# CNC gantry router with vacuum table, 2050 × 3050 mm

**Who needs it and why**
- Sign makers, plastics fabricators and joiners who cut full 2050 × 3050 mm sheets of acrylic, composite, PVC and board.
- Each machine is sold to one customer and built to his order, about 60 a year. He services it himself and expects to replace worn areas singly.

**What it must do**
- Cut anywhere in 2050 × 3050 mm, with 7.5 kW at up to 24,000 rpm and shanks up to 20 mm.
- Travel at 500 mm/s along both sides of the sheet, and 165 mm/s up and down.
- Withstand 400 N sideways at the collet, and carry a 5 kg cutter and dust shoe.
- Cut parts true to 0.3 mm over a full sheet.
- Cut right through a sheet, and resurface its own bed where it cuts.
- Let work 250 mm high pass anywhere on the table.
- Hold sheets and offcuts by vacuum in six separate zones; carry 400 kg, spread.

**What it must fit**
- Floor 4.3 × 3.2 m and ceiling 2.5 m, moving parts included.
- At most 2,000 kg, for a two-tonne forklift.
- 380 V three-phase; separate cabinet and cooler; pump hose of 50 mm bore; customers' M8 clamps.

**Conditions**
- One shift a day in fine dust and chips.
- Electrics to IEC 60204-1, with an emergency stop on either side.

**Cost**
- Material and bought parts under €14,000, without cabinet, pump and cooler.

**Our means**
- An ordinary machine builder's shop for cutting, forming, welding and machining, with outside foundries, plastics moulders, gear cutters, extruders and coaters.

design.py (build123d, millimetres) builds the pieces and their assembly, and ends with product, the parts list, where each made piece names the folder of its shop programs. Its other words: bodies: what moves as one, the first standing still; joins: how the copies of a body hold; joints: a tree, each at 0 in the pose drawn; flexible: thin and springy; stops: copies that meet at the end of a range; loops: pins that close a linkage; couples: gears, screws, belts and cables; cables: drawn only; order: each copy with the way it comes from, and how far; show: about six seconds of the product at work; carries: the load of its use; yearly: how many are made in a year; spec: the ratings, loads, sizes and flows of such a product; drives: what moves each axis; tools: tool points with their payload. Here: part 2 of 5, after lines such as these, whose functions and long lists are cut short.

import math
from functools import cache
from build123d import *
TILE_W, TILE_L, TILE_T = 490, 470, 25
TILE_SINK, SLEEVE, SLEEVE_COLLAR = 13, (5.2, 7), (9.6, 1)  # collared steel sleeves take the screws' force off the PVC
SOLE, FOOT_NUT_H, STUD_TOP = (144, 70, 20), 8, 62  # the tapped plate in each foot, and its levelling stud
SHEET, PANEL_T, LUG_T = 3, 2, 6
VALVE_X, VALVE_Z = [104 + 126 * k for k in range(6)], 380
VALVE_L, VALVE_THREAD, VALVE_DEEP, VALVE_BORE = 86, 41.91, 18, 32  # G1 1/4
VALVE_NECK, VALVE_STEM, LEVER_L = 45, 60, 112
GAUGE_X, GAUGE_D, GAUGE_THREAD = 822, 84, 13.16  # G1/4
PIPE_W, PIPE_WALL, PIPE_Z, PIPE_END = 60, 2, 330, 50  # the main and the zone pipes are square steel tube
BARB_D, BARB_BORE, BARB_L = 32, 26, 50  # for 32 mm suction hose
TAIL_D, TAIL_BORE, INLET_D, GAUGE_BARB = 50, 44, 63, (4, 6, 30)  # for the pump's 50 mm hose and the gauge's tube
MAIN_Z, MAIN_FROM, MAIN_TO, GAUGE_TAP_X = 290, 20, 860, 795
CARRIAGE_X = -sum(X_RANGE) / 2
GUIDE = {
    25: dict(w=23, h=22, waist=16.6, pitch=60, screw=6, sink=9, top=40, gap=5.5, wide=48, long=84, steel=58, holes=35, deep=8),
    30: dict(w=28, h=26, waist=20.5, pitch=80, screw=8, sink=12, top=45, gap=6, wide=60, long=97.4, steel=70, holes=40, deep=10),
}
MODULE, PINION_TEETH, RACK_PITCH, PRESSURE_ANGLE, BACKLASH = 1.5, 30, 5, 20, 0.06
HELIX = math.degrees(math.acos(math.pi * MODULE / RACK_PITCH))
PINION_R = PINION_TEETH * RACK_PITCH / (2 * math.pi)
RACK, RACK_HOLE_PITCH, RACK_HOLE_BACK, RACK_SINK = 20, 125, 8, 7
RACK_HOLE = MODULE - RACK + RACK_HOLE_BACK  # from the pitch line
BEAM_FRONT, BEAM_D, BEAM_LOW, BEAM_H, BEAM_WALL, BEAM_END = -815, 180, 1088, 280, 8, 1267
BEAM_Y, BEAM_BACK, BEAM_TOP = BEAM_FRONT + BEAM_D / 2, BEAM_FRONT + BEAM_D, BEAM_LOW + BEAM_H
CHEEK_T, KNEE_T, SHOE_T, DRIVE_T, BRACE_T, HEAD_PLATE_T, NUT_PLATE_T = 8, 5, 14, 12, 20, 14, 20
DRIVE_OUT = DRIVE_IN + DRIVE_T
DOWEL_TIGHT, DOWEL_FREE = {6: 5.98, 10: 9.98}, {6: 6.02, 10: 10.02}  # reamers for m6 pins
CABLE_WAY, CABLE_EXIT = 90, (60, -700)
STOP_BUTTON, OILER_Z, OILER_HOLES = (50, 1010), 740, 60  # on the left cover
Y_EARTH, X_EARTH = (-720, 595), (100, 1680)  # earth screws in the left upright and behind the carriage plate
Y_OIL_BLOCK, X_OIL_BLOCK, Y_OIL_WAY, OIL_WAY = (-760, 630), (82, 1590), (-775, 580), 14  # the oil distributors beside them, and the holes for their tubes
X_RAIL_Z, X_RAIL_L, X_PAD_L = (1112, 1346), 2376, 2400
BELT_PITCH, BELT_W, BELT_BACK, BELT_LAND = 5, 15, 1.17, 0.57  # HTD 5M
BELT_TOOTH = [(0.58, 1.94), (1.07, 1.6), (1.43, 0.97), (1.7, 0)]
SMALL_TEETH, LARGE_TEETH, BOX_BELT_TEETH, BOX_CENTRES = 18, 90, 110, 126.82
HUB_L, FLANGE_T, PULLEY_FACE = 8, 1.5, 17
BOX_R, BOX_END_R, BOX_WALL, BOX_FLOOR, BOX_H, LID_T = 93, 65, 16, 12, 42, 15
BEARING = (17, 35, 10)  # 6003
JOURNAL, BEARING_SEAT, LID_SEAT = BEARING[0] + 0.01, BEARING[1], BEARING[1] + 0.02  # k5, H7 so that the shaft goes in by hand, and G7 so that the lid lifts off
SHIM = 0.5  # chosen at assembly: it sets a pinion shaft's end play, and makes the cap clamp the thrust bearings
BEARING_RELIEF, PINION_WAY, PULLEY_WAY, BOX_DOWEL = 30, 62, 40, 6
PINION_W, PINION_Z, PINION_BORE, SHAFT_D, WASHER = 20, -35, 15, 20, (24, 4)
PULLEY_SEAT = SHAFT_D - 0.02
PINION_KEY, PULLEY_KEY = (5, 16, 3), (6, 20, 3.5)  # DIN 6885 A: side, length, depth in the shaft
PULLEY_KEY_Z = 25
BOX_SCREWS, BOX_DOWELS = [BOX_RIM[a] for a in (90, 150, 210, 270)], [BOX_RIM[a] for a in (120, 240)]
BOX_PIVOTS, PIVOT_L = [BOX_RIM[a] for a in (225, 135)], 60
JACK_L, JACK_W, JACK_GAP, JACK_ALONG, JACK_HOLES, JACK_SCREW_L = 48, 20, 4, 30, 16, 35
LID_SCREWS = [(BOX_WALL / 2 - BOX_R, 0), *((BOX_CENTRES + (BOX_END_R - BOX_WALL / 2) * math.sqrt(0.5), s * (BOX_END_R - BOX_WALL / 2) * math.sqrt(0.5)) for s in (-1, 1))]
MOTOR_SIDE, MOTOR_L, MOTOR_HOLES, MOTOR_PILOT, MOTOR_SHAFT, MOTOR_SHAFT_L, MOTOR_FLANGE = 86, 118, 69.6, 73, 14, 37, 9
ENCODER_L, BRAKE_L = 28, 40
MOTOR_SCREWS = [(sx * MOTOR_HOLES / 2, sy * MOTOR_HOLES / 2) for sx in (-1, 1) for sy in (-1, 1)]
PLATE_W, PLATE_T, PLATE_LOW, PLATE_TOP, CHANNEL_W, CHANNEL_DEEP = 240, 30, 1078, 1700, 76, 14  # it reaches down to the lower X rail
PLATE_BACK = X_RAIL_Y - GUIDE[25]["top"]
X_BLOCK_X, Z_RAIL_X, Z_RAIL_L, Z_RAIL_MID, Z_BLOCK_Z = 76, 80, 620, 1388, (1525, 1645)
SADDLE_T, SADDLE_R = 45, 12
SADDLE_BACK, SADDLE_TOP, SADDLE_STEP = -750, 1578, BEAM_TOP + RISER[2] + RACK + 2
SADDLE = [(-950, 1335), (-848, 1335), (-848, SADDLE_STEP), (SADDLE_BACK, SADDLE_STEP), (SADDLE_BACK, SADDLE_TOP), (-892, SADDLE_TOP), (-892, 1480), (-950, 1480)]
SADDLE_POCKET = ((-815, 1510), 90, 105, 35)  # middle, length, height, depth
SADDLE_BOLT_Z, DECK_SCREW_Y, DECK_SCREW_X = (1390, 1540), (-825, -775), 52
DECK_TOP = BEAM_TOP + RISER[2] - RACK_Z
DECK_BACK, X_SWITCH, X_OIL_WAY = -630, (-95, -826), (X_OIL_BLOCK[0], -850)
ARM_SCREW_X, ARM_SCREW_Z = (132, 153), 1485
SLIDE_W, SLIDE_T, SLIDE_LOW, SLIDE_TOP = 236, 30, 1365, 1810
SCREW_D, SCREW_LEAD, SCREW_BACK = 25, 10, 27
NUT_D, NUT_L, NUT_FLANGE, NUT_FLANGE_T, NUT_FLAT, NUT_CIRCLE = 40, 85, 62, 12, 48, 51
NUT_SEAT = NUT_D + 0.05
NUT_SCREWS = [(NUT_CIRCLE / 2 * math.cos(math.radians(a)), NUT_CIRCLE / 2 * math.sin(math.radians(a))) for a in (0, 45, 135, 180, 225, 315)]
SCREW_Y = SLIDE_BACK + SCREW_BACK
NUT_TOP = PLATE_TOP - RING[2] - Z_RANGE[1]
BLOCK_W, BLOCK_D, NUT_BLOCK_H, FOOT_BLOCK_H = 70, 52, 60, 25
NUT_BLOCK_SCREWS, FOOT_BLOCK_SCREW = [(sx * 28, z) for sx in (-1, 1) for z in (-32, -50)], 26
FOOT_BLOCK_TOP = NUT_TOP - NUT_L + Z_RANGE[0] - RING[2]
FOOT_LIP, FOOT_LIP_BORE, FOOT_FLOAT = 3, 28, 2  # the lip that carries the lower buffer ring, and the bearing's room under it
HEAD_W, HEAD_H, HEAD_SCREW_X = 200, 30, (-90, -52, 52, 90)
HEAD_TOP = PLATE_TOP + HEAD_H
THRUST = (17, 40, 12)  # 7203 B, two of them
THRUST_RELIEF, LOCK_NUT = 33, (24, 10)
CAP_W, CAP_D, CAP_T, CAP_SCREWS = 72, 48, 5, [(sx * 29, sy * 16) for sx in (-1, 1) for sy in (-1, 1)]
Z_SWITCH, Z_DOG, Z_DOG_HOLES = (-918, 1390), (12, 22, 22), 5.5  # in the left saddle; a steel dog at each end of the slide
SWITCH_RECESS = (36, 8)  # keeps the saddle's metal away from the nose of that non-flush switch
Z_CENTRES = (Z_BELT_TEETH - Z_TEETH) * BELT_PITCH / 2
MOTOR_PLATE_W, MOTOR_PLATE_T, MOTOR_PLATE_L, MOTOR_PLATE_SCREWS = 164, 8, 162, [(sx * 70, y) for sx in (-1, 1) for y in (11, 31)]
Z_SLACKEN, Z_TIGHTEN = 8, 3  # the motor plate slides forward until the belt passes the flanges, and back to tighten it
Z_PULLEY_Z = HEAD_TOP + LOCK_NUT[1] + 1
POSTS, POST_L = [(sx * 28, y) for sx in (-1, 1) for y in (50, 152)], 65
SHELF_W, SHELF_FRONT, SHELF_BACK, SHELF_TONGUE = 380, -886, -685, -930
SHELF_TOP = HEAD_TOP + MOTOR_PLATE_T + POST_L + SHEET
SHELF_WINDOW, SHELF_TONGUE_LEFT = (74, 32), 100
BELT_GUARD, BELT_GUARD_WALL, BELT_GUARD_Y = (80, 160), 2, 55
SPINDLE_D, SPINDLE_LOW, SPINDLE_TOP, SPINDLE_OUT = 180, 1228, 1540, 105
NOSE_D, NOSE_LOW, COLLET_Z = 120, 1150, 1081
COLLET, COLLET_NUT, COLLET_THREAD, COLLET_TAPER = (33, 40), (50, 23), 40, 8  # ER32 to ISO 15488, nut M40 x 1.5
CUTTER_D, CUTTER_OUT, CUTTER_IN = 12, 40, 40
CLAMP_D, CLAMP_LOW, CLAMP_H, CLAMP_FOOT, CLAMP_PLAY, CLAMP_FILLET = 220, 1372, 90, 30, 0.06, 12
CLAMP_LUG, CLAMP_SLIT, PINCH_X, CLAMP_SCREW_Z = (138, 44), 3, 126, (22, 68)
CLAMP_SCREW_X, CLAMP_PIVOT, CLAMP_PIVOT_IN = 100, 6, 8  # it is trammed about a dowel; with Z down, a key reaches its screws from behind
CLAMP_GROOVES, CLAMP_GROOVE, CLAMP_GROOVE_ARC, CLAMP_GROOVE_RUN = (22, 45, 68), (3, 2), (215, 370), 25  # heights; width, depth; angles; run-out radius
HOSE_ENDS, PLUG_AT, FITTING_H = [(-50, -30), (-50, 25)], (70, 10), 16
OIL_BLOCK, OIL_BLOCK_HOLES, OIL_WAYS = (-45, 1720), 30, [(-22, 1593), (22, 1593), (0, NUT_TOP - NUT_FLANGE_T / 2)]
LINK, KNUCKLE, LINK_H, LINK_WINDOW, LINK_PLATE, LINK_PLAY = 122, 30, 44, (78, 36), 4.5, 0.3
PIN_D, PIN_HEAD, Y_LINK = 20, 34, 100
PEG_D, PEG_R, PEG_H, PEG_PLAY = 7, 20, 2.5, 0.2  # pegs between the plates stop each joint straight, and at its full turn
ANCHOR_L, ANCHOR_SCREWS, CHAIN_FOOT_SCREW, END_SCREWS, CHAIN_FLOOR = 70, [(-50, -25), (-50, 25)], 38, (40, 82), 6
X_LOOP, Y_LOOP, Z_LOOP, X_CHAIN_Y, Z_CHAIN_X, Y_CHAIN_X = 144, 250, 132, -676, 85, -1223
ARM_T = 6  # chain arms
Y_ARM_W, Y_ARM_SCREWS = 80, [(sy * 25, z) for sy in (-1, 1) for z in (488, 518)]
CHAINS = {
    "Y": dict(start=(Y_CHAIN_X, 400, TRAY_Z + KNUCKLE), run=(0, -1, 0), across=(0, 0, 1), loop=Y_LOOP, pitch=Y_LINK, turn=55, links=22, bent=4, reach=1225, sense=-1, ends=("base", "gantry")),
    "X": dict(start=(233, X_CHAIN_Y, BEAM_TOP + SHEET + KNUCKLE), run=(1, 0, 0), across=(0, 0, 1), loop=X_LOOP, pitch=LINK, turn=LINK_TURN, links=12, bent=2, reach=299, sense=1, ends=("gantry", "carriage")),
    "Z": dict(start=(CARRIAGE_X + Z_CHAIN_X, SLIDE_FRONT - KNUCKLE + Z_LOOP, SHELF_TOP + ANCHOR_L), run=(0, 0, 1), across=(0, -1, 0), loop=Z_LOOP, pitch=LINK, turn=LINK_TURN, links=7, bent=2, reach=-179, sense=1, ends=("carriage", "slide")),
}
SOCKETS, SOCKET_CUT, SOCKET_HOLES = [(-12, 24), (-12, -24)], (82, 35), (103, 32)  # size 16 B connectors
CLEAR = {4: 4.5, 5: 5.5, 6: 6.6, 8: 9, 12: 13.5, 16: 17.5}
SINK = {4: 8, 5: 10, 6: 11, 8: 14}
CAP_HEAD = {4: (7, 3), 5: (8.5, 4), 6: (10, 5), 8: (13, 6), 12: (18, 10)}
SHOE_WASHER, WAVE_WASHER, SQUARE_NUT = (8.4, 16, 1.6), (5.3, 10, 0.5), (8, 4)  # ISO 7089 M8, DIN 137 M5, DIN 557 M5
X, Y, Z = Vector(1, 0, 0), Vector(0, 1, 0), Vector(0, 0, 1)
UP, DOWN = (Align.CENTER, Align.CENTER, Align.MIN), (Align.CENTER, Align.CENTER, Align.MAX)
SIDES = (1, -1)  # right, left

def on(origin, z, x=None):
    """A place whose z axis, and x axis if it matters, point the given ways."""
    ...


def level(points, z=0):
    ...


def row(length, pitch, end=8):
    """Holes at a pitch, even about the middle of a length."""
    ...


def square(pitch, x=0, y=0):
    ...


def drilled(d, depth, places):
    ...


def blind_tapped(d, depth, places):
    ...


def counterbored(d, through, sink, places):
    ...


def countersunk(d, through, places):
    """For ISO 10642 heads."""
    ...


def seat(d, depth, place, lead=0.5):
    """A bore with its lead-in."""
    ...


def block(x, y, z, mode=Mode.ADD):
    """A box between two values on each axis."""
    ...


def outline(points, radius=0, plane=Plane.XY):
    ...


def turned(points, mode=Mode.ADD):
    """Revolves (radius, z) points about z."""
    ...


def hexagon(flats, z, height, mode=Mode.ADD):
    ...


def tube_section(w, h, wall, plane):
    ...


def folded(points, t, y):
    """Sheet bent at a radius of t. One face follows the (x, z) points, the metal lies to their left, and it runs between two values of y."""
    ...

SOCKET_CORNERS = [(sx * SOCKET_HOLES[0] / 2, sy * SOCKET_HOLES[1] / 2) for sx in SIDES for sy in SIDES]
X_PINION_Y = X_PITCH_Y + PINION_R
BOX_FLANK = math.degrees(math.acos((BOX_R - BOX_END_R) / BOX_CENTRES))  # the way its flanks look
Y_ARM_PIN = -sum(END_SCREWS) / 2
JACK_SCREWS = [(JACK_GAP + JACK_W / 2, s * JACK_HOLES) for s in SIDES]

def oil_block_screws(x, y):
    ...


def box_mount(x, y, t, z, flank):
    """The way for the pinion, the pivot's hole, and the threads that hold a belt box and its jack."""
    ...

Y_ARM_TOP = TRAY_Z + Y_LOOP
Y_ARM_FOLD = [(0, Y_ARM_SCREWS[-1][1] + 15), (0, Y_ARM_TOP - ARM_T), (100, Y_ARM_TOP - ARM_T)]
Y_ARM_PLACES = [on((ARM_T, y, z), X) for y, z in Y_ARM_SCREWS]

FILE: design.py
def make_y_chain_arm():
    with BuildPart() as arm:
        folded(Y_ARM_FOLD, ARM_T, (-Y_ARM_W / 2, Y_ARM_W / 2))
        drilled(CLEAR[6], ARM_T, Y_ARM_PLACES)
        drilled(5, ARM_T, level([(-Y_CHAIN_X - DRIVE_OUT, u + Y_ARM_PIN) for u in END_SCREWS], Y_ARM_TOP))
    return arm.part


# ================================================================ belt box
def box_outline(inset=0):
    big, small, lean = BOX_R - inset, BOX_END_R - inset, math.radians(BOX_FLANK)
    a, b = (big * math.cos(lean), big * math.sin(lean)), (BOX_CENTRES + small * math.cos(lean), small * math.sin(lean))
    with BuildSketch() as sketch:
        with BuildLine():
            ThreePointArc(a, (-big, 0), (a[0], -a[1]))
            Line((a[0], -a[1]), (b[0], -b[1]))
            ThreePointArc((b[0], -b[1]), (BOX_CENTRES + small, 0), b)
            Line(b, a)
        make_face()
    return sketch.sketch


BOX_HOLE, HEAD_WAY = 7.5, 12  # the play on M6 lets the box swing; the screws' heads stand clear in the lid
BOX_MOTOR = Pos(BOX_CENTRES, 0, BOX_H + LID_T) * Rot(180, 0, 0)
# The motor slides in the lid to tighten the belt. Slots: length, width, depth.
MOTOR_SLIDE = 4
MOTOR_RECESS = (MOTOR_PILOT + 0.4 + MOTOR_SLIDE, MOTOR_PILOT + 0.4, 2.5)
MOTOR_SLOT, NUT_POCKET = (CLEAR[5] + MOTOR_SLIDE, CLEAR[5], LID_T), (2 * SQUARE_NUT[0] + 0.4 + MOTOR_SLIDE, SQUARE_NUT[0] + 0.4, 8.5)
MOTOR_NUTS = [(BOX_CENTRES + (x - y) / math.sqrt(2), (x + y) / math.sqrt(2)) for x, y in MOTOR_SCREWS]


def slots(size, places):
    with BuildSketch() as sketch:
        with Locations(*places):
            SlotOverall(*size[:2])
    return sketch.sketch


def make_belt_box():
    with BuildPart() as box:
        extrude(box_outline(), BOX_H, dir=Z)
        extrude(Pos(0, 0, BOX_FLOOR) * box_outline(BOX_WALL), BOX_H, dir=Z, mode=Mode.SUBTRACT)
        seat(BEARING_SEAT, BEARING[2], Pos(0, 0, BOX_FLOOR))
        drilled(BEARING_RELIEF, BOX_FLOOR, [Pos(0, 0, BOX_FLOOR)])
        drilled(BOX_HOLE, BOX_H, level(BOX_SCREWS, BOX_H))
        drilled(DOWEL_TIGHT[BOX_DOWEL], 12, level(BOX_DOWELS, BOX_H))
        drilled(DOWEL_FREE[BOX_DOWEL], BOX_H, level(BOX_PIVOTS, BOX_H))
        blind_tapped(5, 12, level(LID_SCREWS, BOX_H))
    return box.part


def make_box_lid():
    """Its inner face lies on z = 0. It lifts off with the motor, so that the belt is changed while the box stays in mesh."""
    with BuildPart() as lid:
        extrude(box_outline(), LID_T, dir=Z)
        seat(LID_SEAT, BEARING[2] + SHIM, Rot(180, 0, 0))
        drilled(BEARING_RELIEF, BEARING[2] + 2, [Rot(180, 0, 0)])
        drilled(PULLEY_WAY, LID_T, [Pos(BOX_CENTRES, 0, LID_T)])
        extrude(Pos(0, 0, LID_T) * slots(MOTOR_RECESS, [(BOX_CENTRES, 0)]), MOTOR_RECESS[2], dir=-Z, mode=Mode.SUBTRACT)
        for size in (MOTOR_SLOT, NUT_POCKET):
            extrude(slots(size, MOTOR_NUTS), size[2], dir=Z, mode=Mode.SUBTRACT)
        drilled(HEAD_WAY, LID_T, level(BOX_SCREWS, LID_T))
        drilled(DOWEL_FREE[BOX_DOWEL], LID_T, level(BOX_DOWELS, LID_T))
        drilled(CLEAR[6], LID_T, level(BOX_PIVOTS, LID_T))
        drilled(CLEAR[5], LID_T, level(LID_SCREWS, LID_T))
    return lid.part


JACK_THREAD = on((JACK_GAP + JACK_W, 0, JACK_W / 2), X)


def make_jack_block():
    with BuildPart() as jack:
        block((JACK_GAP, JACK_GAP + JACK_W), (-JACK_L / 2, JACK_L / 2), (0, JACK_W))
        drilled(CLEAR[6], JACK_W, level(JACK_SCREWS, JACK_W))
        drilled(8, JACK_W, [JACK_THREAD])
    return jack.part


SHAFT_TIP, SHAFT_END = PINION_Z + 0.5, BOX_H + BEARING[2]
PINION_SEAT = (PINION_BORE - 0.02) / 2
SHAFT_PROFILE = [
    (0, SHAFT_TIP), (PINION_SEAT - 0.5, SHAFT_TIP), (PINION_SEAT, SHAFT_TIP + 0.5), (PINION_SEAT, PINION_Z + PINION_W),
    (JOURNAL / 2 - 0.3, PINION_Z + PINION_W), (JOURNAL / 2, PINION_Z + PINION_W + 0.3), (JOURNAL / 2, BOX_FLOOR),
    (PULLEY_SEAT / 2, BOX_FLOOR), (PULLEY_SEAT / 2, BOX_H), (JOURNAL / 2, BOX_H), (JOURNAL / 2, SHAFT_END - 0.5), (JOURNAL / 2 - 0.5, SHAFT_END), (0, SHAFT_END),
]
# each keyway's key, the middle of its floor
KEYWAYS = [(PINION_KEY, (PINION_BORE / 2 - PINION_KEY[2], 0, PINION_Z + PINION_W / 2)), (PULLEY_KEY, (SHAFT_D / 2 - PULLEY_KEY[2], 0, PULLEY_KEY_Z))]


def make_pinion_shaft():
    with BuildPart() as shaft:
        turned(SHAFT_PROFILE)
        for (side, length, _), floor in KEYWAYS:
            with BuildSketch(Plane(floor, x_dir=Z, z_dir=X)):
                SlotOverall(length, side)
            extrude(amount=side, mode=Mode.SUBTRACT)
        blind_tapped(5, 11, [on((0, 0, SHAFT_TIP), -Z)])
    return shaft.part


FACE_ANGLE = math.atan(math.tan(math.radians(PRESSURE_ANGLE)) / math.cos(math.radians(HELIX)))  # the pressure angle in the plane of the wheel
PINION_TWIST = math.degrees(PINION_W * math.tan(math.radians(HELIX)) / PINION_R)
HUB_KEYWAY, HUB_KEYWAY_R = PINION_BORE / 2 + PINION_KEY[0] - PINION_KEY[2] + 0.5, 0.5


def make_pinion():
    """Right-hand involute teeth; one points along +x on the face z = 0."""
    base, root, tip = PINION_R * math.cos(FACE_ANGLE), PINION_R - 1.25 * MODULE, PINION_R + MODULE
    involute = lambda r: math.tan(a := math.acos(min(base / r, 1))) - a
    half = lambda r: (RACK_PITCH / 2 - BACKLASH) / (2 * PINION_R) + involute(PINION_R) - involute(r)
    flank = lambda k, s: [Vector(r, 0).rotate(Axis.Z, 360 * k / PINION_TEETH + s * math.degrees(half(r))) for r in (root, PINION_R - 0.4 * MODULE, PINION_R + 0.3 * MODULE, tip)]
    with BuildSketch() as teeth:
        with BuildLine():
            for k in range(PINION_TEETH):
                rise, fall = flank(k, -1), flank(k, 1)[::-1]
                Spline(*rise)
                RadiusArc(rise[-1], fall[0], -tip)
                Spline(*fall)
                RadiusArc(fall[-1], flank(k + 1, -1)[0], -root)
        make_face()
    with BuildPart() as pinion:
        add(Solid.extrude_linear_with_rotation(teeth.face(), (0, 0, 0), Z * PINION_W, PINION_TWIST))
        drilled(PINION_BORE, PINION_W, [Pos(0, 0, PINION_W)])
        with BuildSketch():
            RectangleRounded(HUB_KEYWAY, PINION_KEY[0], HUB_KEYWAY_R, align=(Align.MIN, Align.CENTER))
        extrude(amount=PINION_W, mode=Mode.SUBTRACT)
    return pinion.part


def make_end_washer():
    with BuildPart() as washer:
        Cylinder(WASHER[0] / 2, WASHER[1], align=UP)
        countersunk(5, WASHER[1], [Pos(0, 0, WASHER[1])])
    return washer.part


# ================================================================ carriage and slide
PLATE_MID = PLATE_BACK - PLATE_T / 2
DECK_MID = DECK_TOP - DRIVE_T / 2
X_BLOCK_SCREWS = [p for s in SIDES for z in X_RAIL_Z for p in square(GUIDE[25]["holes"], s * X_BLOCK_X, z)]
Z_BLOCK_SCREWS = [p for s in SIDES for z in Z_BLOCK_Z for p in square(GUIDE[25]["holes"], s * Z_RAIL_X, z)]
DECK_SCREWS = [(s * DECK_SCREW_X, DECK_MID) for s in SIDES]
PLATE_SINK, SLIDE_SINK, SADDLE_SINK = 12, 17, 17
PLATE_EARTH, PLATE_OIL = on((*X_EARTH, -PLATE_T), -Z, -Y), on((*X_OIL_BLOCK, -PLATE_T), -Z, -X)


def make_carriage_plate():
    """y is the height above the floor; its front face lies on z = 0."""
    with BuildPart() as plate:
        block((-PLATE_W / 2, PLATE_W / 2), (PLATE_LOW, PLATE_TOP), (-PLATE_T, 0))
        block((-CHANNEL_W / 2, CHANNEL_W / 2), (PLATE_LOW, PLATE_TOP), (-CHANNEL_DEEP, 0), Mode.SUBTRACT)
        counterbored(6, PLATE_T, PLATE_SINK, level(X_BLOCK_SCREWS))
        counterbored(5, PLATE_T, PLATE_SINK, level(DECK_SCREWS))
        blind_tapped(6, 15, level([(s * Z_RAIL_X, Z_RAIL_MID + z) for s in SIDES for z in row(Z_RAIL_L, GUIDE[25]["pitch"])]))
        drilled(6, PLATE_T - CHANNEL_DEEP, level([(s * FOOT_BLOCK_SCREW, FOOT_BLOCK_TOP - FOOT_BLOCK_H / 2) for s in SIDES], -CHANNEL_DEEP))
        blind_tapped(8, 20, [on((x, PLATE_TOP, -PLATE_T / 2), Y) for x in HEAD_SCREW_X])
        blind_tapped(8, 20, [on((s * PLATE_W / 2, z, -PLATE_T / 2), X * s) for s in SIDES for z in SADDLE_BOLT_Z])
        blind_tapped(5, 10, [PLATE_EARTH, *(PLATE_OIL * p for p in level(oil_block_screws(0, 0)))])
    return plate.part


def saddle_pocket():
    middle, length, height, _ = SADDLE_POCKET
    with BuildSketch() as sketch:
        with Locations(middle):
            RectangleRounded(length, height, SADDLE_R)
    return sketch.sketch


def saddle(side):
    """Drawn in y and z of the machine; the face on the carriage plate is z = 0."""
    outside = lambda points: [on((y, z, side * SADDLE_T), Z * side) for y, z in points]
    with BuildPart() as cheek:
        extrude(outline(SADDLE, SADDLE_R), SADDLE_T, dir=Z * side)
        extrude(saddle_pocket(), SADDLE_POCKET[3], dir=Z * side, mode=Mode.SUBTRACT)
        counterbored(8, SADDLE_T, SADDLE_SINK, outside([(PLATE_MID, z) for z in SADDLE_BOLT_Z]))
        counterbored(5, SADDLE_T, SADDLE_SINK, outside([(y, DECK_MID) for y in DECK_SCREW_Y]))
        if side > 0:
            blind_tapped(5, 12, [on((SADDLE_BACK, ARM_SCREW_Z, x - PLATE_W / 2), X) for x in ARM_SCREW_X])
        else:
            drilled(12, SADDLE_T, outside([Z_SWITCH]))  # M12 x 1
            drilled(*SWITCH_RECESS, level([Z_SWITCH]))
    return cheek.part


def make_right_saddle():
    return saddle(1)


def make_left_saddle():
    return saddle(-1)


def make_deck():
    with BuildPart() as deck:
        block((-PLATE_W / 2, PLATE_W / 2), (PLATE_BACK, DECK_BACK), (-DRIVE_T, 0))
        box_mount(0, X_PINION_Y, DRIVE_T, 0, -1)
        drilled(OIL_WAY, DRIVE_T, level([X_OIL_WAY]))
        drilled(12, DRIVE_T, level([X_SWITCH]))  # M12 x 1
        blind_tapped(5, 14, [on((x, PLATE_BACK, -DRIVE_T / 2), -Y) for x, _ in DECK_SCREWS])
        blind_tapped(5, 14, [on((s * PLATE_W / 2, y, -DRIVE_T / 2), X * s) for s in SIDES for y in DECK_SCREW_Y])
    return deck.part


X_ARM_TOP = BEAM_TOP + SHEET + X_LOOP
X_ARM_FOLD = [(X_CHAIN_Y - SADDLE_BACK + 50, X_ARM_TOP), (0, X_ARM_TOP), (0, ARM_SCREW_Z - 15)]
X_ARM_PLACES = [on((ARM_T, -x, ARM_SCREW_Z), X) for x in ARM_SCREW_X]


def make_x_chain_arm():
    """x runs rearward from the right saddle, y to the left."""
    pin = CHAINS["X"]["start"][0] + CHAINS["X"]["reach"] - CARRIAGE_X
    with BuildPart() as arm:
        folded(X_ARM_FOLD, ARM_T, (-PLATE_W / 2 - SADDLE_T, END_SCREWS[1] + 10 - pin))
        drilled(CLEAR[5], ARM_T, X_ARM_PLACES)
        drilled(5, ARM_T, level([(X_CHAIN_Y - SADDLE_BACK, u - pin) for u in END_SCREWS], X_ARM_TOP))
    return arm.part


BLOCK_FRONT = SCREW_BACK - BLOCK_D  # the bearing blocks' face toward the slide
HEAD_SCREWS = [(x, PLATE_MID - SCREW_Y) for x in HEAD_SCREW_X]
HEAD_SINK = 10


def make_head_block():
    """The screw's axis is z; its top lies on z = 0."""
    with BuildPart() as head:
        block((-HEAD_W / 2, HEAD_W / 2), (BLOCK_FRONT, PLATE_BACK - SCREW_Y), (-HEAD_H, 0))
        seat(THRUST[1], 2 * THRUST[2] + SHIM, Pos())
        drilled(THRUST_RELIEF, HEAD_H, [Pos()])
        counterbored(8, HEAD_H, HEAD_SINK, level(HEAD_SCREWS))
        blind_tapped(4, 10, level(CAP_SCREWS))
        blind_tapped(6, 14, level(MOTOR_PLATE_SCREWS))
    return head.part


def make_bearing_cap():
    with BuildPart() as cap:
        with BuildSketch():
            RectangleRounded(CAP_W, CAP_D, 4)
            Circle(THRUST_RELIEF / 2, mode=Mode.SUBTRACT)
        extrude(amount=CAP_T)
        drilled(CLEAR[4], CAP_T, level(CAP_SCREWS, CAP_T))
    return cap.part


def make_motor_plate():
    """Two screws stand in each slot."""
    w, notch, deep = MOTOR_PLATE_W / 2, CAP_W / 2 + 4, CAP_D / 2 + Z_SLACKEN + 2
    (x, first), (_, last) = MOTOR_PLATE_SCREWS[-2:]
    front = first - Z_TIGHTEN - 14
    half = [(notch, deep), (notch, front), (w, front), (w, Z_CENTRES / 2), (MOTOR_SIDE / 2 + 6, MOTOR_PLATE_L)]
    with BuildPart() as plate:
        with BuildSketch():
            add(outline(half + [(-u, v) for u, v in half[::-1]], 4))
            with Locations((0, Z_CENTRES)):
                Circle(MOTOR_PILOT / 2 + 0.15, mode=Mode.SUBTRACT)
            with Locations(*[(s * x, (first + last + Z_SLACKEN - Z_TIGHTEN) / 2) for s in SIDES]):
                SlotCenterToCenter(last - first + Z_SLACKEN + Z_TIGHTEN, CLEAR[6], rotation=90, mode=Mode.SUBTRACT)
        extrude(amount=MOTOR_PLATE_T)
        drilled(5, MOTOR_PLATE_T, level(square(MOTOR_HOLES, 0, Z_CENTRES) + POSTS, MOTOR_PLATE_T))
    return plate.part


def make_nut_block():
    with BuildPart() as carrier:
        block((-BLOCK_W / 2, BLOCK_W / 2), (-SCREW_BACK, BLOCK_D - SCREW_BACK), (-NUT_BLOCK_H, 0))
        seat(NUT_SEAT, NUT_BLOCK_H, Pos())
        blind_tapped(6, 15, level(NUT_SCREWS))
        blind_tapped(6, 14, [on((x, -SCREW_BACK, z), -Y) for x, z in NUT_BLOCK_SCREWS])
    return carrier.part


FOOT_BLOCK_PLACES = [on((s * FOOT_BLOCK_SCREW, BLOCK_FRONT, -FOOT_BLOCK_H / 2), -Y) for s in SIDES]


def make_foot_block():
    """The screw's lower bearing goes in from below, and floats clear of the lip."""
    with BuildPart() as housing:
        block((-BLOCK_W / 2, BLOCK_W / 2), (BLOCK_FRONT, SCREW_BACK), (-FOOT_BLOCK_H, 0))
        seat(BEARING[1], FOOT_BLOCK_H - FOOT_LIP, on((0, 0, -FOOT_BLOCK_H), -Z))
        drilled(FOOT_LIP_BORE, FOOT_LIP, [Pos()])
        counterbored(6, BLOCK_D, PLATE_SINK, FOOT_BLOCK_PLACES)
    return housing.part


Z_CHAIN_Y = CHAINS["Z"]["start"][1]
SHELF_BOLTS = [(Z_CHAIN_Y + s * CHAIN_FOOT_SCREW, -Z_CHAIN_X) for s in SIDES]
SHELF_FOLD = [(SHELF_BACK, 0), (SHELF_FRONT, 0), (SHELF_FRONT, SADDLE_TOP + 2 - SHELF_TOP)]

def make_top_bracket():
    """A shelf over the Z belt with an apron at each side. x is the machine's y, and y runs to the left."""
    gap = PLATE_W / 2 + 2
    with BuildPart() as bracket:
        for s in SIDES:
            folded(SHELF_FOLD, SHEET, (s * gap, s * SHELF_W / 2))
        block((SHELF_FRONT + 2 * SHEET, SHELF_BACK), (-gap, gap), (-SHEET, 0))
        block((SHELF_TONGUE, SHELF_BACK), (-SLIDE_W / 2, SHELF_TONGUE_LEFT), (-SHEET, 0))
        with BuildSketch():
            with Locations((Z_CHAIN_Y, -Z_CHAIN_X)):
                SlotOverall(*SHELF_WINDOW, rotation=90)
            with Locations(*[(SCREW_Y + y, x) for x, y in POSTS]):  # shelf and guard stay put when the posts move with the motor
                SlotCenterToCenter(2 * Z_TIGHTEN, CLEAR[5])
        extrude(amount=-SHEET, mode=Mode.SUBTRACT)
        drilled(CLEAR[5], SHEET, level(SHELF_BOLTS))
    return bracket.part


def make_belt_guard():
    with BuildPart() as guard:
        extrude(tube_section(*BELT_GUARD, BELT_GUARD_WALL, Plane.XY), 1 - POST_L)
    return guard.part


NUT_BLOCK_TOP = NUT_TOP - NUT_FLANGE_T
SLIDE_NUT_SCREWS = [(x, NUT_BLOCK_TOP + z) for x, z in NUT_BLOCK_SCREWS]
CLAMP_SCREWS = [on((s * CLAMP_SCREW_X, CLAMP_LOW + z, -SLIDE_T), -Z) for s in SIDES for z in CLAMP_SCREW_Z]
SLIDE_PIVOT, CLAMP_SINK = on((0, CLAMP_LOW + CLAMP_H / 2, 0), Z), 19
Z_DOGS = [on(((Z_DOG[0] - SLIDE_W) / 2, z, -SLIDE_T), -Z, X) for z in (SLIDE_LOW + Z_DOG[1] / 2 + 1, SLIDE_TOP - Z_DOG[1] / 2)]
Z_DOG_SCREWS = [(0, s * Z_DOG_HOLES) for s in SIDES]


def make_z_dog():
    with BuildPart() as dog:
        Box(*Z_DOG, align=UP)
        drilled(CLEAR[4], Z_DOG[2], level(Z_DOG_SCREWS, Z_DOG[2]))
    return dog.part


def make_slide_plate():
    """y is the height above the floor; its front face lies on z = 0."""
    pin = CHAINS["Z"]["start"][2] + CHAINS["Z"]["reach"]
    with BuildPart() as plate:
        block((-SLIDE_W / 2, SLIDE_W / 2), (SLIDE_LOW, SLIDE_TOP), (-SLIDE_T, 0))
        counterbored(6, SLIDE_T, SLIDE_SINK, level(Z_BLOCK_SCREWS + SLIDE_NUT_SCREWS))
        counterbored(8, SLIDE_T, CLAMP_SINK, CLAMP_SCREWS)
        blind_tapped(5, 12, level([(Z_CHAIN_X, pin - u) for u in END_SCREWS] + oil_block_screws(*OIL_BLOCK)))
        blind_tapped(4, 10, [at * p for at in Z_DOGS for p in level(Z_DOG_SCREWS)])
        drilled(DOWEL_TIGHT[CLAMP_PIVOT], 14, [SLIDE_PIVOT])
        drilled(OIL_WAY, SLIDE_T, level(OIL_WAYS))
    return plate.part


def clamp_outline():
    with BuildSketch() as sketch:
        Circle(CLAMP_D / 2)
        with Locations((0, SPINDLE_OUT)):
            Rectangle(SLIDE_W, CLAMP_FOOT, align=(Align.CENTER, Align.MAX))
            Rectangle(SLIDE_W, CLAMP_FOOT, align=(Align.CENTER, Align.MIN), mode=Mode.SUBTRACT)
        Rectangle(*CLAMP_LUG, align=(Align.MAX, Align.CENTER))
        fillet([v for v in sketch.vertices() if abs(math.hypot(v.X, v.Y) - CLAMP_D / 2) < 0.01 and 1 < abs(v.Y) < SPINDLE_OUT - 1], CLAMP_FILLET)
    return sketch.sketch


CLAMP_GROOVE_PATH = CLAMP_D / 2 - CLAMP_GROOVE[1] + CLAMP_GROOVE_RUN
PINCH_PLACES = [on((-PINCH_X, -CLAMP_LUG[1] / 2, z), -Y) for z in CLAMP_SCREW_Z]


def make_spindle_clamp():
    jaw = (CLAMP_LUG[1] - CLAMP_SLIT) / 2
    with BuildPart() as clamp:
        extrude(clamp_outline(), CLAMP_H)
        seat(SPINDLE_D + CLAMP_PLAY, CLAMP_H, Pos(0, 0, CLAMP_H), 1)
        block((-CLAMP_LUG[0], 0), (-CLAMP_SLIT / 2, CLAMP_SLIT / 2), (0, CLAMP_H), Mode.SUBTRACT)
        for z in CLAMP_GROOVES:
            with BuildSketch(Plane.XY.offset(z)):
                with BuildLine(mode=Mode.PRIVATE):
                    path = CenterArc((0, 0), CLAMP_GROOVE_PATH, CLAMP_GROOVE_ARC[0], CLAMP_GROOVE_ARC[1] - CLAMP_GROOVE_ARC[0])
                SlotArc(path.edge(), 2 * CLAMP_GROOVE_RUN)
            extrude(amount=CLAMP_GROOVE[0] / 2, both=True, mode=Mode.SUBTRACT)
        drilled(CLEAR[8], jaw, PINCH_PLACES)
        drilled(8, CLAMP_LUG[1], PINCH_PLACES)
        blind_tapped(8, 18, [on((s * CLAMP_SCREW_X, SPINDLE_OUT, z), Y) for s in SIDES for z in CLAMP_SCREW_Z])
        drilled(DOWEL_FREE[CLAMP_PIVOT], CLAMP_PIVOT_IN + 1, [on((0, SPINDLE_OUT, CLAMP_H / 2), Y)])
    return clamp.part


# ================================================================ bought parts
def screw_shank(d, length):
    turned([(0, 0), (d / 2, 0), (d / 2, 0.6 - length), (d / 2 - 0.6, -length), (0, -length)])


@cache
def cap_screw(d, length):
    """ISO 4762."""
    head, key = CAP_HEAD[d]
    with BuildPart() as screw:
        screw_shank(d, length)
        Cylinder(head / 2, d, align=UP)
        hexagon(key, d / 2, d, Mode.SUBTRACT)
    return screw.part


@cache
def button_screw(d, length):
    """ISO 7380."""
    head, high = {5: (9.5, 2.75), 6: (10.5, 3.3)}[d]
    with BuildPart() as screw:
        screw_shank(d, length)
        turned([(0, 0), (head / 2, 0), (head / 2, 0.15 * high), (0.45 * head, 0.4 * high), (0.24 * head, high), (0, high)])
        hexagon(d - 2, 0.35 * high, high, Mode.SUBTRACT)
    return screw.part


@cache
def sunk_screw(d, length):
    """ISO 10642."""
    with BuildPart() as screw:
        screw_shank(d, length)
        Cone(d / 2, 1.12 * d, 0.62 * d, align=DOWN)
        hexagon(0.6 * d, -0.4 * d, d, Mode.SUBTRACT)
    return screw.part


@cache
def set_screw(d, length):
    """ISO 4026."""
    with BuildPart() as screw:
        screw_shank(d, length)
        hexagon(d / 2, -d / 2, d, Mode.SUBTRACT)
    return screw.part


@cache
def nut(d, flats, high):
    with BuildPart() as part:
        hexagon(flats, 0, high)
        drilled(d, high, [Pos(0, 0, high)])
    return part.part


@cache
def nylon_nut():
    """ISO 7040 M5."""
    with BuildPart() as part:
        hexagon(8, 0, 4.7)
        Cylinder(3.5, 6.2, align=UP)
        drilled(5, 6.2, [Pos(0, 0, 6.2)])
    return part.part


def square_nut():
    side, high = SQUARE_NUT
    with BuildPart() as part:
        Box(side, side, high, align=UP)
        drilled(5, high, [Pos(0, 0, high)])
    return part.part


EARTH_LUG = (1.7, 4.8, 15.75)  # thickness, barrel, reach from the screw


def earth_lug():
    """A crimped ring; its wire leaves along +x."""
    t, barrel, reach = EARTH_LUG
    with BuildPart() as lug:
        Cylinder(4.25, t, align=UP)
        block((0, reach - 6.5), (-2, 2), (0, t))
        with Locations(on((reach, 0, barrel / 2 + 0.1), X)):
            Cylinder(barrel / 2, 7, align=DOWN)
            Cylinder(1.55, 6, align=DOWN, mode=Mode.SUBTRACT)
        drilled(5.3, t, [Pos(0, 0, t)])
    return lug.part


@cache
def ring(bore, d, high):
    with BuildPart() as part:
        Cylinder(d / 2, high, align=UP)
        if bore:
            drilled(bore, high, [Pos(0, 0, high)])
    return part.part


def collar_sleeve():
    (bore, d), (collar, t), length = SLEEVE, SLEEVE_COLLAR, TILE_T - TILE_SINK
    with BuildPart() as sleeve:
        turned([(bore / 2, 0), (d / 2, 0), (d / 2, length), (collar / 2, length), (collar / 2, length + t), (bore / 2, length + t)])
    return sleeve.part


def parallel_key(side, length, _):
    with BuildPart() as key:
        with BuildSketch():
            SlotOverall(length, side)
        extrude(amount=side)
    return key.part


def race(bore, d):
    return bore + 0.32 * (d - bore)


def raceway(r, wide):
    """The groove of the balls, which hold the rings together."""
    return [(r, 0.7 * wide), (r - 0.1 * wide, 0.6 * wide), (r - 0.1 * wide, 0.4 * wide), (r, 0.3 * wide)]


def inner_ring(bore, d, wide):
    r = race(bore, d) / 2
    with BuildPart() as part:
        turned([(bore / 2, wide), (r, wide), *raceway(r, wide), (r, 0), (bore / 2, 0)])
    return part.part


def outer_ring(bore, d, wide):
    """With the balls and seals, which stand back from its faces."""
    inner, land = race(bore, d) / 2 + 0.05, (race(bore, d) + d) / 4
    with BuildPart() as part:
        turned([(inner, 0.3), (land, 0.3), (land, 0), (d / 2, 0), (d / 2, wide), (land, wide), (land, wide - 0.3), (inner, wide - 0.3), *raceway(inner, wide)])
    return part.part


def rail_section(g, play=0):
    w, n, h = g["w"] / 2 + play, g["waist"] / 2 + play, g["h"]
    half = [(w, 0), (w, 0.45 * h), (n, 0.58 * h), (n, 0.68 * h), (w, 0.8 * h), (w, 0.95 * h + play), (w - 0.05 * h, h + play)]
    return outline(half + [(-y, z) for y, z in half[::-1]], plane=Plane.YZ)


def rail_screws(size, length):
    g = GUIDE[size]
    return level([(x, 0) for x in row(length, g["pitch"])], g["h"] - g["sink"])


def guide_rail(size, length):
    g = GUIDE[size]
    with BuildPart() as rail:
        extrude(rail_section(g), length / 2, both=True)
        counterbored(g["screw"], g["h"], g["sink"], [at * Pos(0, 0, g["sink"]) for at in rail_screws(size, length)])
    return rail.part


@cache
def guide_block(size):
    g = GUIDE[size]
    with BuildPart() as runner:
        block((-g["steel"] / 2, g["steel"] / 2), (-g["wide"] / 2, g["wide"] / 2), (g["gap"], g["top"]))
        block((-g["long"] / 2, g["long"] / 2), (0.7 - g["wide"] / 2, g["wide"] / 2 - 0.7), (g["gap"], g["top"] - 1.5))  # end caps and wipers
        extrude(rail_section(g, 0.15), g["long"], both=True, mode=Mode.SUBTRACT)
        drilled(g["screw"], g["deep"], level(square(g["holes"]), g["top"]))
    return runner.part


def rack_screws(length):
    return level([(x, RACK_HOLE) for x in row(length, RACK_HOLE_PITCH)], RACK - RACK_SINK)


def rack(length):
    """Its pitch line is the x axis and its teeth point to +y; a gap lies at x = 0 on the face z = 0."""
    slope, count = math.tan(FACE_ANGLE), int(length / RACK_PITCH / 2)
    root, tip = RACK_PITCH / 4 - 1.25 * MODULE * slope, RACK_PITCH / 4 + MODULE * slope
    teeth = [(k * RACK_PITCH + x, y) for k in range(-count, count) for x, y in ((root, -1.25 * MODULE), (tip, MODULE), (RACK_PITCH - tip, MODULE), (RACK_PITCH - root, -1.25 * MODULE))]
    side = Face(Wire.make_polygon([*teeth, (teeth[-1][0], MODULE - RACK), (teeth[0][0], MODULE - RACK)]))
    with BuildPart() as bar:
        add(Solid.extrude(side, (RACK * math.tan(math.radians(HELIX)), 0, RACK)), clean=False)
    with BuildPart() as holes:
        with Locations(*rack_screws(length)):
            Cylinder(CLEAR[6] / 2, RACK, align=DOWN)
            Cylinder(SINK[6] / 2, RACK, align=UP)
    return bar.part - holes.part


def pitch_radius(teeth):
    return teeth * BELT_PITCH / (2 * math.pi)


def belt_lean(first, second, centres):
    return math.asin((pitch_radius(first) - pitch_radius(second)) / centres)


def belt(first, second, centres, teeth):
    """Round a pulley at the origin and one on +x. A tooth sits where it leaves the first, on the side of +y."""
    r1, r2, lean = pitch_radius(first), pitch_radius(second), belt_lean(first, second, centres)
    run, wrap = centres * math.cos(lean), r2 * (math.pi - 2 * lean)
    length = 2 * run + wrap + r1 * (math.pi + 2 * lean)

    def point(s, out):
        s %= length
        if s < run:
            return (r1 + out) * math.sin(lean) + s * math.cos(lean), (r1 + out) * math.cos(lean) - s * math.sin(lean)
        if s < run + wrap:
            return centres + (r2 + out) * math.sin(lean + (s - run) / r2), (r2 + out) * math.cos(lean + (s - run) / r2)
        if s < 2 * run + wrap:
            x, y = point(2 * run + wrap - s, out)
            return x, -y
        return (r1 + out) * math.sin(lean - (length - s) / r1), (r1 + out) * math.cos(lean - (length - s) / r1)

    tooth = [(-u, h) for u, h in BELT_TOOTH[::-1]] + BELT_TOOTH
    a, b = point(0, BELT_BACK), point(run, BELT_BACK)
    with BuildLine() as back:
        Line(a, b)
        ThreePointArc(b, (centres + r2 + BELT_BACK, 0), (b[0], -b[1]))
        Line((b[0], -b[1]), (a[0], -a[1]))
        ThreePointArc((a[0], -a[1]), (-r1 - BELT_BACK, 0), a)
    with BuildPart() as band:
        extrude(Face(back.wire(), [Wire.make_polygon([point(k * length / teeth + u, -BELT_LAND - h) for k in range(teeth) for u, h in tooth])]), BELT_W / 2, dir=Z, both=True)
    return band.part


def belt_phases(first, second, centres):
    """The angle of a groove on each pulley."""
    lean = belt_lean(first, second, centres)
    return 90 - math.degrees(lean), 90 - math.degrees(lean + (-centres * math.cos(lean)) % BELT_PITCH / pitch_radius(second))


PULLEY_MID = HUB_L + FLANGE_T + PULLEY_FACE / 2


def pulley(teeth, bore, hub, key, phase=0, flanges=2):
    """Hub down, keyway to +x, set screw from +y."""
    tip, low = pitch_radius(teeth) - BELT_LAND - 0.06, HUB_L + FLANGE_T
    groove = [(tip, -1.85), (tip - 1.5, -1.45), (tip - 2.15, -0.7), (tip - 2.15, 0.7), (tip - 1.5, 1.45), (tip, 1.85)]
    rim = [Vector(math.sqrt(r * r - u * u), u).rotate(Axis.Z, phase + 360 * k / teeth) for k in range(teeth) for r, u in groove]
    with BuildPart() as wheel:
        Cylinder(hub / 2, HUB_L, align=UP)
        with Locations(*[(0, 0, z) for z in (HUB_L, low + PULLEY_FACE)[:flanges]]):
            Cylinder(tip + 2.5, FLANGE_T, align=UP)
        extrude(Pos(0, 0, low) * Face(Wire.make_polygon(rim)), PULLEY_FACE, dir=Z)
        drilled(bore, 2 * PULLEY_MID, [Pos(0, 0, 2 * PULLEY_MID)])
        block((0, bore / 2 + key[0] - key[2] + 0.3), (-key[0] / 2, key[0] / 2), (0, 2 * PULLEY_MID), Mode.SUBTRACT)
        drilled(5, hub / 2, [on((0, hub / 2, HUB_L / 2), Y)])
    return wheel.part


def motor_case(length):
    """The flange's face lies on z = 0, the body below."""
    with BuildPart() as case:
        Box(MOTOR_SIDE, MOTOR_SIDE, length, align=DOWN)
        chamfer(case.edges().filter_by(Axis.Z), 4)
        with Locations(*[(1.15 * x, 1.15 * y, -MOTOR_FLANGE) for x, y in MOTOR_SCREWS]):  # room for the screws' heads
            Box(23, 23, length, align=DOWN, mode=Mode.SUBTRACT)
        Cylinder(MOTOR_PILOT / 2, 2, align=UP)
        drilled(CLEAR[5], MOTOR_FLANGE, level(MOTOR_SCREWS))
        drilled(MOTOR_SHAFT + 0.2, 42, [Pos(0, 0, 2)])
    return case.part


MOTOR_PLUGS = (MOTOR_SIDE / 2 + 14, 9, ENCODER_L / 2)  # how far they stand out, their spacing each way, their place under the case


def encoder_cap():
    """With the sockets for power and encoder, which look to +x."""
    with BuildPart() as cap:
        turned([(0, 0), (39, 0), (39, 3 - ENCODER_L), (36, -ENCODER_L), (0, -ENCODER_L)])
        with Locations(*[on((0, s * MOTOR_PLUGS[1], -MOTOR_PLUGS[2]), X) for s in SIDES]):
            Cylinder(8, MOTOR_PLUGS[0], align=UP)
    return cap.part


def motor_shaft():
    with BuildPart() as shaft:
        turned([(0, -39.8), (MOTOR_SHAFT / 2, -39.8), (MOTOR_SHAFT / 2, MOTOR_SHAFT_L - 0.8), (MOTOR_SHAFT / 2 - 0.8, MOTOR_SHAFT_L), (0, MOTOR_SHAFT_L)])
        block((0, MOTOR_SHAFT / 2 + PINION_KEY[0] - PINION_KEY[2]), (-PINION_KEY[0] / 2, PINION_KEY[0] / 2), (MOTOR_SHAFT_L - 25, MOTOR_SHAFT_L - 2))  # its key
    return shaft.part


SCREW_SHOULDER = HEAD_TOP - 2 * THRUST[2]
SCREW_L = SCREW_SHOULDER - FOOT_BLOCK_TOP + FOOT_LIP + FOOT_FLOAT
CIRCLIP = (16.2, 23, 1)  # DIN 471, 17


def ball_screw():
    """The shoulder under its fixed bearings lies on z = 0."""
    journal, top, low = THRUST[0] / 2, Z_PULLEY_Z - SCREW_SHOULDER, -SCREW_L - BEARING[2]
    with BuildPart() as screw:
        turned([(0, top + 27), (MOTOR_SHAFT / 2, top + 27), (MOTOR_SHAFT / 2, top), (journal, top), (journal, 0), (SCREW_D / 2, 0), (SCREW_D / 2, -SCREW_L), (journal, -SCREW_L),
                (journal, low), (CIRCLIP[0] / 2, low), (CIRCLIP[0] / 2, low - 1.1), (journal, low - 1.1), (journal, low - 4), (0, low - 4)])
        with BuildSketch(Plane((MOTOR_SHAFT / 2 - PINION_KEY[2], 0, top + PULLEY_MID), x_dir=Z, z_dir=X)):
            SlotOverall(PINION_KEY[1], PINION_KEY[0])
        extrude(amount=PINION_KEY[0], mode=Mode.SUBTRACT)
    return screw.part


def circlip():
    bore, d, t = CIRCLIP
    with BuildPart() as clip:
        with BuildSketch():
            with Locations((-0.5, 0)):
                Circle(bore / 2 + 1.8)
            with Locations(*[(d / 2 - 1.5, s * 3) for s in SIDES]):
                Circle(2)
                Circle(0.85, mode=Mode.SUBTRACT)
            Circle(bore / 2, mode=Mode.SUBTRACT)
            Rectangle(d, 2.2, align=(Align.MIN, Align.CENTER), mode=Mode.SUBTRACT)
        extrude(amount=t)
    return clip.part


def ball_nut():
    with BuildPart() as part:
        with BuildSketch():
            Circle(NUT_FLANGE / 2)
            Rectangle(NUT_FLANGE, NUT_FLAT, mode=Mode.INTERSECT)
        extrude(amount=-NUT_FLANGE_T)
        Cylinder(NUT_D / 2, NUT_L, align=DOWN)
        drilled(SCREW_D, NUT_L, [Pos()])
        drilled(CLEAR[6], NUT_FLANGE_T, level(NUT_SCREWS))
    return part.part


SPINDLE_CAP = 4


def spindle_case():
    """z is the height above the floor."""
    r, top = SPINDLE_D / 2, SPINDLE_TOP - SPINDLE_CAP
    with BuildPart() as case:
        turned([(0, top), (r, top), (r, SPINDLE_LOW + 3), (r - 3, SPINDLE_LOW), (NOSE_D / 2, SPINDLE_LOW), (NOSE_D / 2, NOSE_LOW + 3), (NOSE_D / 2 - 3, NOSE_LOW), (20.1, NOSE_LOW),
                (20.1, NOSE_LOW + 40), (24, NOSE_LOW + 40), (24, NOSE_LOW + 60), (20.1, NOSE_LOW + 60), (20.1, top - 40), (0, top - 40)])
    return case.part


def spindle_cap():
    """With the power socket and two coolant elbows."""
    with BuildPart() as cap:
        turned([(0, 0), (SPINDLE_D / 2 - 3, 0), (SPINDLE_D / 2, -SPINDLE_CAP), (0, -SPINDLE_CAP)])
        with Locations(*HOSE_ENDS):
            Cylinder(9, FITTING_H + 8, align=UP)
        with Locations(*[on((x, y, FITTING_H), -X) for x, y in HOSE_ENDS]):
            Cylinder(7.5, 24, align=UP)
        with Locations(PLUG_AT):
            Cylinder(13, 2 * FITTING_H, align=UP)
    return cap.part


SHAFT_NOSE = 10  # above the collet's face


def collet_radius(z):
    return COLLET[0] / 2 - (z - 6) * math.tan(math.radians(COLLET_TAPER))


def spindle_shaft():
    r, low, top = COLLET_THREAD / 2, COLLET_Z + SHAFT_NOSE, SPINDLE_TOP - SPINDLE_CAP - 40.2
    socket = [(collet_radius(SHAFT_NOSE), low), (collet_radius(COLLET[1] + 3), COLLET_Z + COLLET[1] + 3), (0, COLLET_Z + COLLET[1] + 3)]
    with BuildPart() as shaft:
        turned([(0, top), (r, top), (r, NOSE_LOW + 59.9), (23.8, NOSE_LOW + 59.9), (23.8, NOSE_LOW + 40.1), (r, NOSE_LOW + 40.1), (r, low), *socket])
        for s in SIDES:  # spanner flats
            block((s * (r - 2), s * r), (-r, r), (NOSE_LOW - 22, NOSE_LOW - 8), Mode.SUBTRACT)
    return shaft.part


def collet():
    """Slit from both ends in turn, so that the taper closes it on the shank."""
    with BuildPart() as sleeve:
        turned([(CUTTER_D / 2, 0), (12, 0), (12, 2), (collet_radius(6), 5), (collet_radius(6), 6), (collet_radius(COLLET[1]), COLLET[1]), (CUTTER_D / 2, COLLET[1])])
        for k in range(6):
            with Locations(Pos(0, 0, 8 if k % 2 else -8) * Rot(0, 0, 30 * k)):
                Box(COLLET_NUT[0], 0.6, COLLET[1], align=UP, mode=Mode.SUBTRACT)
    return sleeve.part


def collet_nut():
    r, high = COLLET_NUT[0] / 2, COLLET_NUT[1]
    with BuildPart() as part:
        turned([(12.2, 0), (r - 5, 0), (r, 5), (r, high), (COLLET_THREAD / 2, high), (COLLET_THREAD / 2, 7), (collet_radius(6) + 0.3, 7), (collet_radius(6) + 0.3, 5.2), (12.2, 2 + 0.2 * 2 / 3)])
        with Locations((0, 0, high - 4)):
            with PolarLocations(r, 6):
                Box(5, 6, 10, mode=Mode.SUBTRACT)
    return part.part


def cutter():
    """Two straight flutes."""
    with BuildPart() as bit:
        with Locations((0, 0, CUTTER_IN)):
            Cylinder(CUTTER_D / 2, CUTTER_IN + CUTTER_OUT, align=DOWN)
        for s in SIDES:
            extrude(outline([(s * 1.5, 0), (s * CUTTER_D, 0), (s * CUTTER_D, s * CUTTER_D), (-s * 1.5, s * CUTTER_D / 2)], plane=Plane.XY.offset(-CUTTER_OUT)), 32, dir=Z, mode=Mode.SUBTRACT)
    return bit.part


def buffer(d, length, stud):
    with BuildPart() as part:
        Cylinder(d / 2, length, align=UP)
        screw_shank(8, stud)
    return part.part


def levelling_foot():
    with BuildPart() as foot:
        turned([(0, 0), (45, 0), (45, 4), (20, 7), (8, 7), (8, STUD_TOP), (0, STUD_TOP)])
        hexagon(24, 7, 6)
    return foot.part


def valve_body():
    """The pipe's axis is x, the stem's z; a threaded neck holds it in the panel."""
    with BuildPart() as body:
        Cylinder(26, VALVE_L - 2 * VALVE_DEEP, rotation=(0, 90, 0))
        for s in SIDES:
            with BuildSketch(Plane.YZ.offset(s * VALVE_L / 2)):
                RegularPolygon(24.5, 6, major_radius=False)
            extrude(amount=-s * (VALVE_DEEP + 1))
        Cylinder(16, VALVE_NECK, align=UP)
        Cylinder(11, VALVE_STEM - 2, align=UP)
        Cylinder(VALVE_BORE / 2, VALVE_L, rotation=(0, 90, 0), mode=Mode.SUBTRACT)
        drilled(VALVE_THREAD, VALVE_DEEP, [on(X * (s * VALVE_L / 2), X * s) for s in SIDES])
        Sphere(22.55, mode=Mode.SUBTRACT)
        Cylinder(6.1, VALVE_STEM, align=UP, mode=Mode.SUBTRACT)
    return body.part


def valve_ball():
    with BuildPart() as ball:
        Sphere(22.4)
        Cylinder(6, VALVE_STEM, align=UP)
        block((-4.5, 4.5), (-4, 4), (VALVE_STEM, VALVE_STEM + 2.8))  # the flats that the lever drives
        Cylinder(4, VALVE_STEM + 12, align=UP)
        Cylinder(VALVE_BORE / 2, VALVE_L, rotation=(0, 90, 0), mode=Mode.SUBTRACT)
    return ball.part


def valve_lever():
    with BuildPart() as lever:
        folded([(-11, 0), (13, 0), (25, 14), (40, 14)], SHEET, (-9, 9))
        with BuildSketch(Plane.XY.offset(12)):  # the sleeve
            with Locations(((LEVER_L + 28) / 2, 0)):
                SlotOverall(LEVER_L - 28, 22)
        extrude(amount=7)
        block((-4.55, 4.55), (-4.05, 4.05), (0, SHEET), Mode.SUBTRACT)
    return lever.part


def valve_bezel():
    with BuildPart() as bezel:
        turned([(11, 0), (30, 0), (30, 3), (24, 8), (11, 8)])
    return bezel.part


NIPPLE_L = VALVE_Z - VALVE_L / 2 + VALVE_DEEP - 2 - MAIN_Z - PIPE_W / 2
ELBOW_H, ELBOW_L = 30, 65


def hose_barb(d, bore):
    """Its end to weld lies on z = 0."""
    ridges = [(d / 2 - drop, BARB_L - 8 * k) for k in (3, 2, 1) for drop in (1, 0)]
    with BuildPart() as barb:
        turned([(bore / 2, 0), (d / 2, 0), (d / 2, BARB_L - 30), (d / 2 - 1, BARB_L - 30), *ridges, (d / 2 - 1, BARB_L), (bore / 2, BARB_L)])
    return barb.part


def hose_elbow():
    with BuildPart() as elbow:
        Cylinder(VALVE_THREAD / 2, VALVE_DEEP - 2, align=DOWN)
        Cylinder(23, ELBOW_H + 21, align=UP)
        with Locations(on((0, 0, ELBOW_H), X)):
            Cylinder(BARB_D / 2, ELBOW_L, align=UP)
            Cylinder(BARB_BORE / 2, ELBOW_L, align=UP, mode=Mode.SUBTRACT)
        drilled(30, 2 * ELBOW_H + VALVE_DEEP, [Pos(0, 0, ELBOW_H + 16)])
    return elbow.part


def pump_inlet():
    bore, r = TAIL_BORE / 2, INLET_D / 2
    with BuildPart() as inlet:
        turned([(bore, -ELBOW_L), (TAIL_D / 2, -ELBOW_L), (TAIL_D / 2, -20), (r, -20), (r, 0), (42, 0), (42, 6), (TAIL_D / 2, 6), (TAIL_D / 2, 50), (bore, 50)])
    return inlet.part


def gauge_case():
    r = GAUGE_D / 2
    with BuildPart() as case:
        turned([(0, 20), (r - 4, 20), (r - 4, 24), (r, 24), (r, 0), (GAUGE_THREAD / 2, 0), (GAUGE_THREAD / 2, -16), (3, -16), (3, -28), (0, -28)])
        extrude(outline([(0, -2.5), (r - 10, 0), (0, 2.5), (-8, 0)], plane=Plane.XY.offset(22)), 1)  # the hand
        Cylinder(2, 22.5, align=UP)
    return case.part


def gauge_dial():
    with BuildPart() as dial:
        add(ring(4, GAUGE_D - 8, 1.5))
        with Locations((0, 0, 1.5)):
            with PolarLocations(GAUGE_D / 2 - 9, 11, -45, 297):
                Box(6, 1, 0.6, mode=Mode.SUBTRACT)
    return dial.part


def heavy_socket():
    with BuildPart() as socket:
        Box(SOCKET_HOLES[0] + 10, SOCKET_HOLES[1] + 11, 4, align=UP)
        Box(SOCKET_CUT[0] + 8, SOCKET_CUT[1] + 8, 28, align=UP)
        Box(SOCKET_CUT[0] - 2, SOCKET_CUT[1] - 2, 15, align=DOWN)
        block((2 - SOCKET_CUT[0] / 2, SOCKET_CUT[0] / 2 - 2), (2 - SOCKET_CUT[1] / 2, SOCKET_CUT[1] / 2 - 2), (16, 28), Mode.SUBTRACT)
        drilled(CLEAR[4], 4, level(SOCKET_CORNERS, 4))
    return socket.part


def fitting(thread, length, flats, high, bore):
    """A gland or bulkhead union: thread below z = 0."""
    with BuildPart() as part:
        hexagon(flats, 0, 5)
        Cylinder(flats / 2 - 1, high, align=UP)
        Cylinder(thread / 2, length, align=DOWN)
        drilled(bore, high + length, [Pos(0, 0, high)])
    return part.part


def grommet():
    r = CABLE_WAY / 2
    with BuildPart() as part:
        turned([(r - 2, 2), (r + 4, 2), (r + 4, 0), (r, 0), (r, -BEAM_WALL), (r + 1.5, -BEAM_WALL), (r - 2, -BEAM_WALL - 3)])
    return part.part


def stop_button():
    with BuildPart() as button:
        turned([(0, -45), (10, -45), (10, -14), (11, -14), (11, 0), (15, 0), (15, 10), (11, 10), (11, 18), (20, 18), (20, 27), (14, 32), (0, 33)])
    return button.part


def oiler():
    with BuildPart() as pump:
        Box(60, 2 * OILER_HOLES + 20, 4, align=UP)
        Box(70, 2 * OILER_HOLES - 24, 62, align=UP)
        with Locations(on((22, OILER_HOLES - 12, 40), Y)):  # the plunger
            Cylinder(5, 35, align=UP)
        with Locations(on((22, OILER_HOLES + 23, 40), Y)):
            Cylinder(12, 10, align=UP)
        drilled(CLEAR[5], 4, level([(0, s * OILER_HOLES) for s in SIDES], 4))
    return pump.part


OIL_OUTLETS, OIL_BLOCK_T, OIL_NIPPLE = [-20, -10, 0, 10, 20], 12, 26


def oil_block():
    with BuildPart() as bar:
        Box(2 * OIL_BLOCK_HOLES + 14, 18, OIL_BLOCK_T, align=UP)
        with Locations(*[on((x, 0, OIL_BLOCK_T / 2), -Y) for x in OIL_OUTLETS], on((0, 0, OIL_BLOCK_T / 2), Y)):
            Cylinder(4.5, OIL_NIPPLE, align=UP)
        drilled(CLEAR[5], OIL_BLOCK_T, level(oil_block_screws(0, 0), OIL_BLOCK_T))
    return bar.part


def post():
    with BuildPart() as part:
        hexagon(10, 0, POST_L)
        screw_shank(5, 7)
        drilled(5, 12, [Pos(0, 0, POST_L)])
    return part.part


# A chain link runs along x from pin to pin, +y is the inside of the bend, z its width.
PLATE_IN = LINK_WINDOW[0] / 2
PLATE_OUT = PLATE_IN + LINK_PLATE + LINK_PLAY
CHAIN_HALF = PLATE_OUT + LINK_PLATE


def link_plates(pin, reach, z, bore):
    for s in SIDES:
        with BuildSketch(Plane.XY.offset(s * z)) as sketch:
            with Locations((pin + reach / 2, 0)):
                Rectangle(abs(reach), LINK_H)
            with Locations((pin, 0)):
                Circle(KNUCKLE - 1)
                Circle(bore / 2, mode=Mode.SUBTRACT)
        extrude(sketch.sketch, s * LINK_PLATE)


PEG_ANGLES = (90, 270)


def pegs():
    with Locations(*[on((0, 0, s * (PLATE_IN + LINK_PLATE)), Z * s, X) for s in SIDES]):
        with PolarLocations(PEG_R, len(PEG_ANGLES), PEG_ANGLES[0]):
            Cylinder(PEG_D / 2, LINK_PLAY + PEG_H, align=UP)


def peg_tracks(pin, turn):
    """Blind arcs inside the outer plates, for the pegs of the next link."""
    for s in SIDES:
        with BuildSketch(Plane.XY.offset(s * PLATE_OUT)) as tracks:
            for angle in PEG_ANGLES:
                with BuildLine(mode=Mode.PRIVATE):
                    path = CenterArc((pin, 0), PEG_R, angle, turn)
                SlotArc(path.edge(), PEG_D + PEG_PLAY)
        extrude(tracks.sketch, PEG_H + PEG_PLAY, dir=Z * s, mode=Mode.SUBTRACT)


def link_frame(pitch, bore):
    middle, window = pitch / 2, LINK_WINDOW[1] / 2
    link_plates(0, middle + 12, PLATE_IN, PIN_D)
    link_plates(pitch, -middle - 12, PLATE_OUT, bore)
    block((middle - 8, middle + 8), (-LINK_H / 2, LINK_H / 2), (-CHAIN_HALF, CHAIN_HALF))
    block((0, pitch), (-window, window), (-PLATE_IN, PLATE_IN), Mode.SUBTRACT)
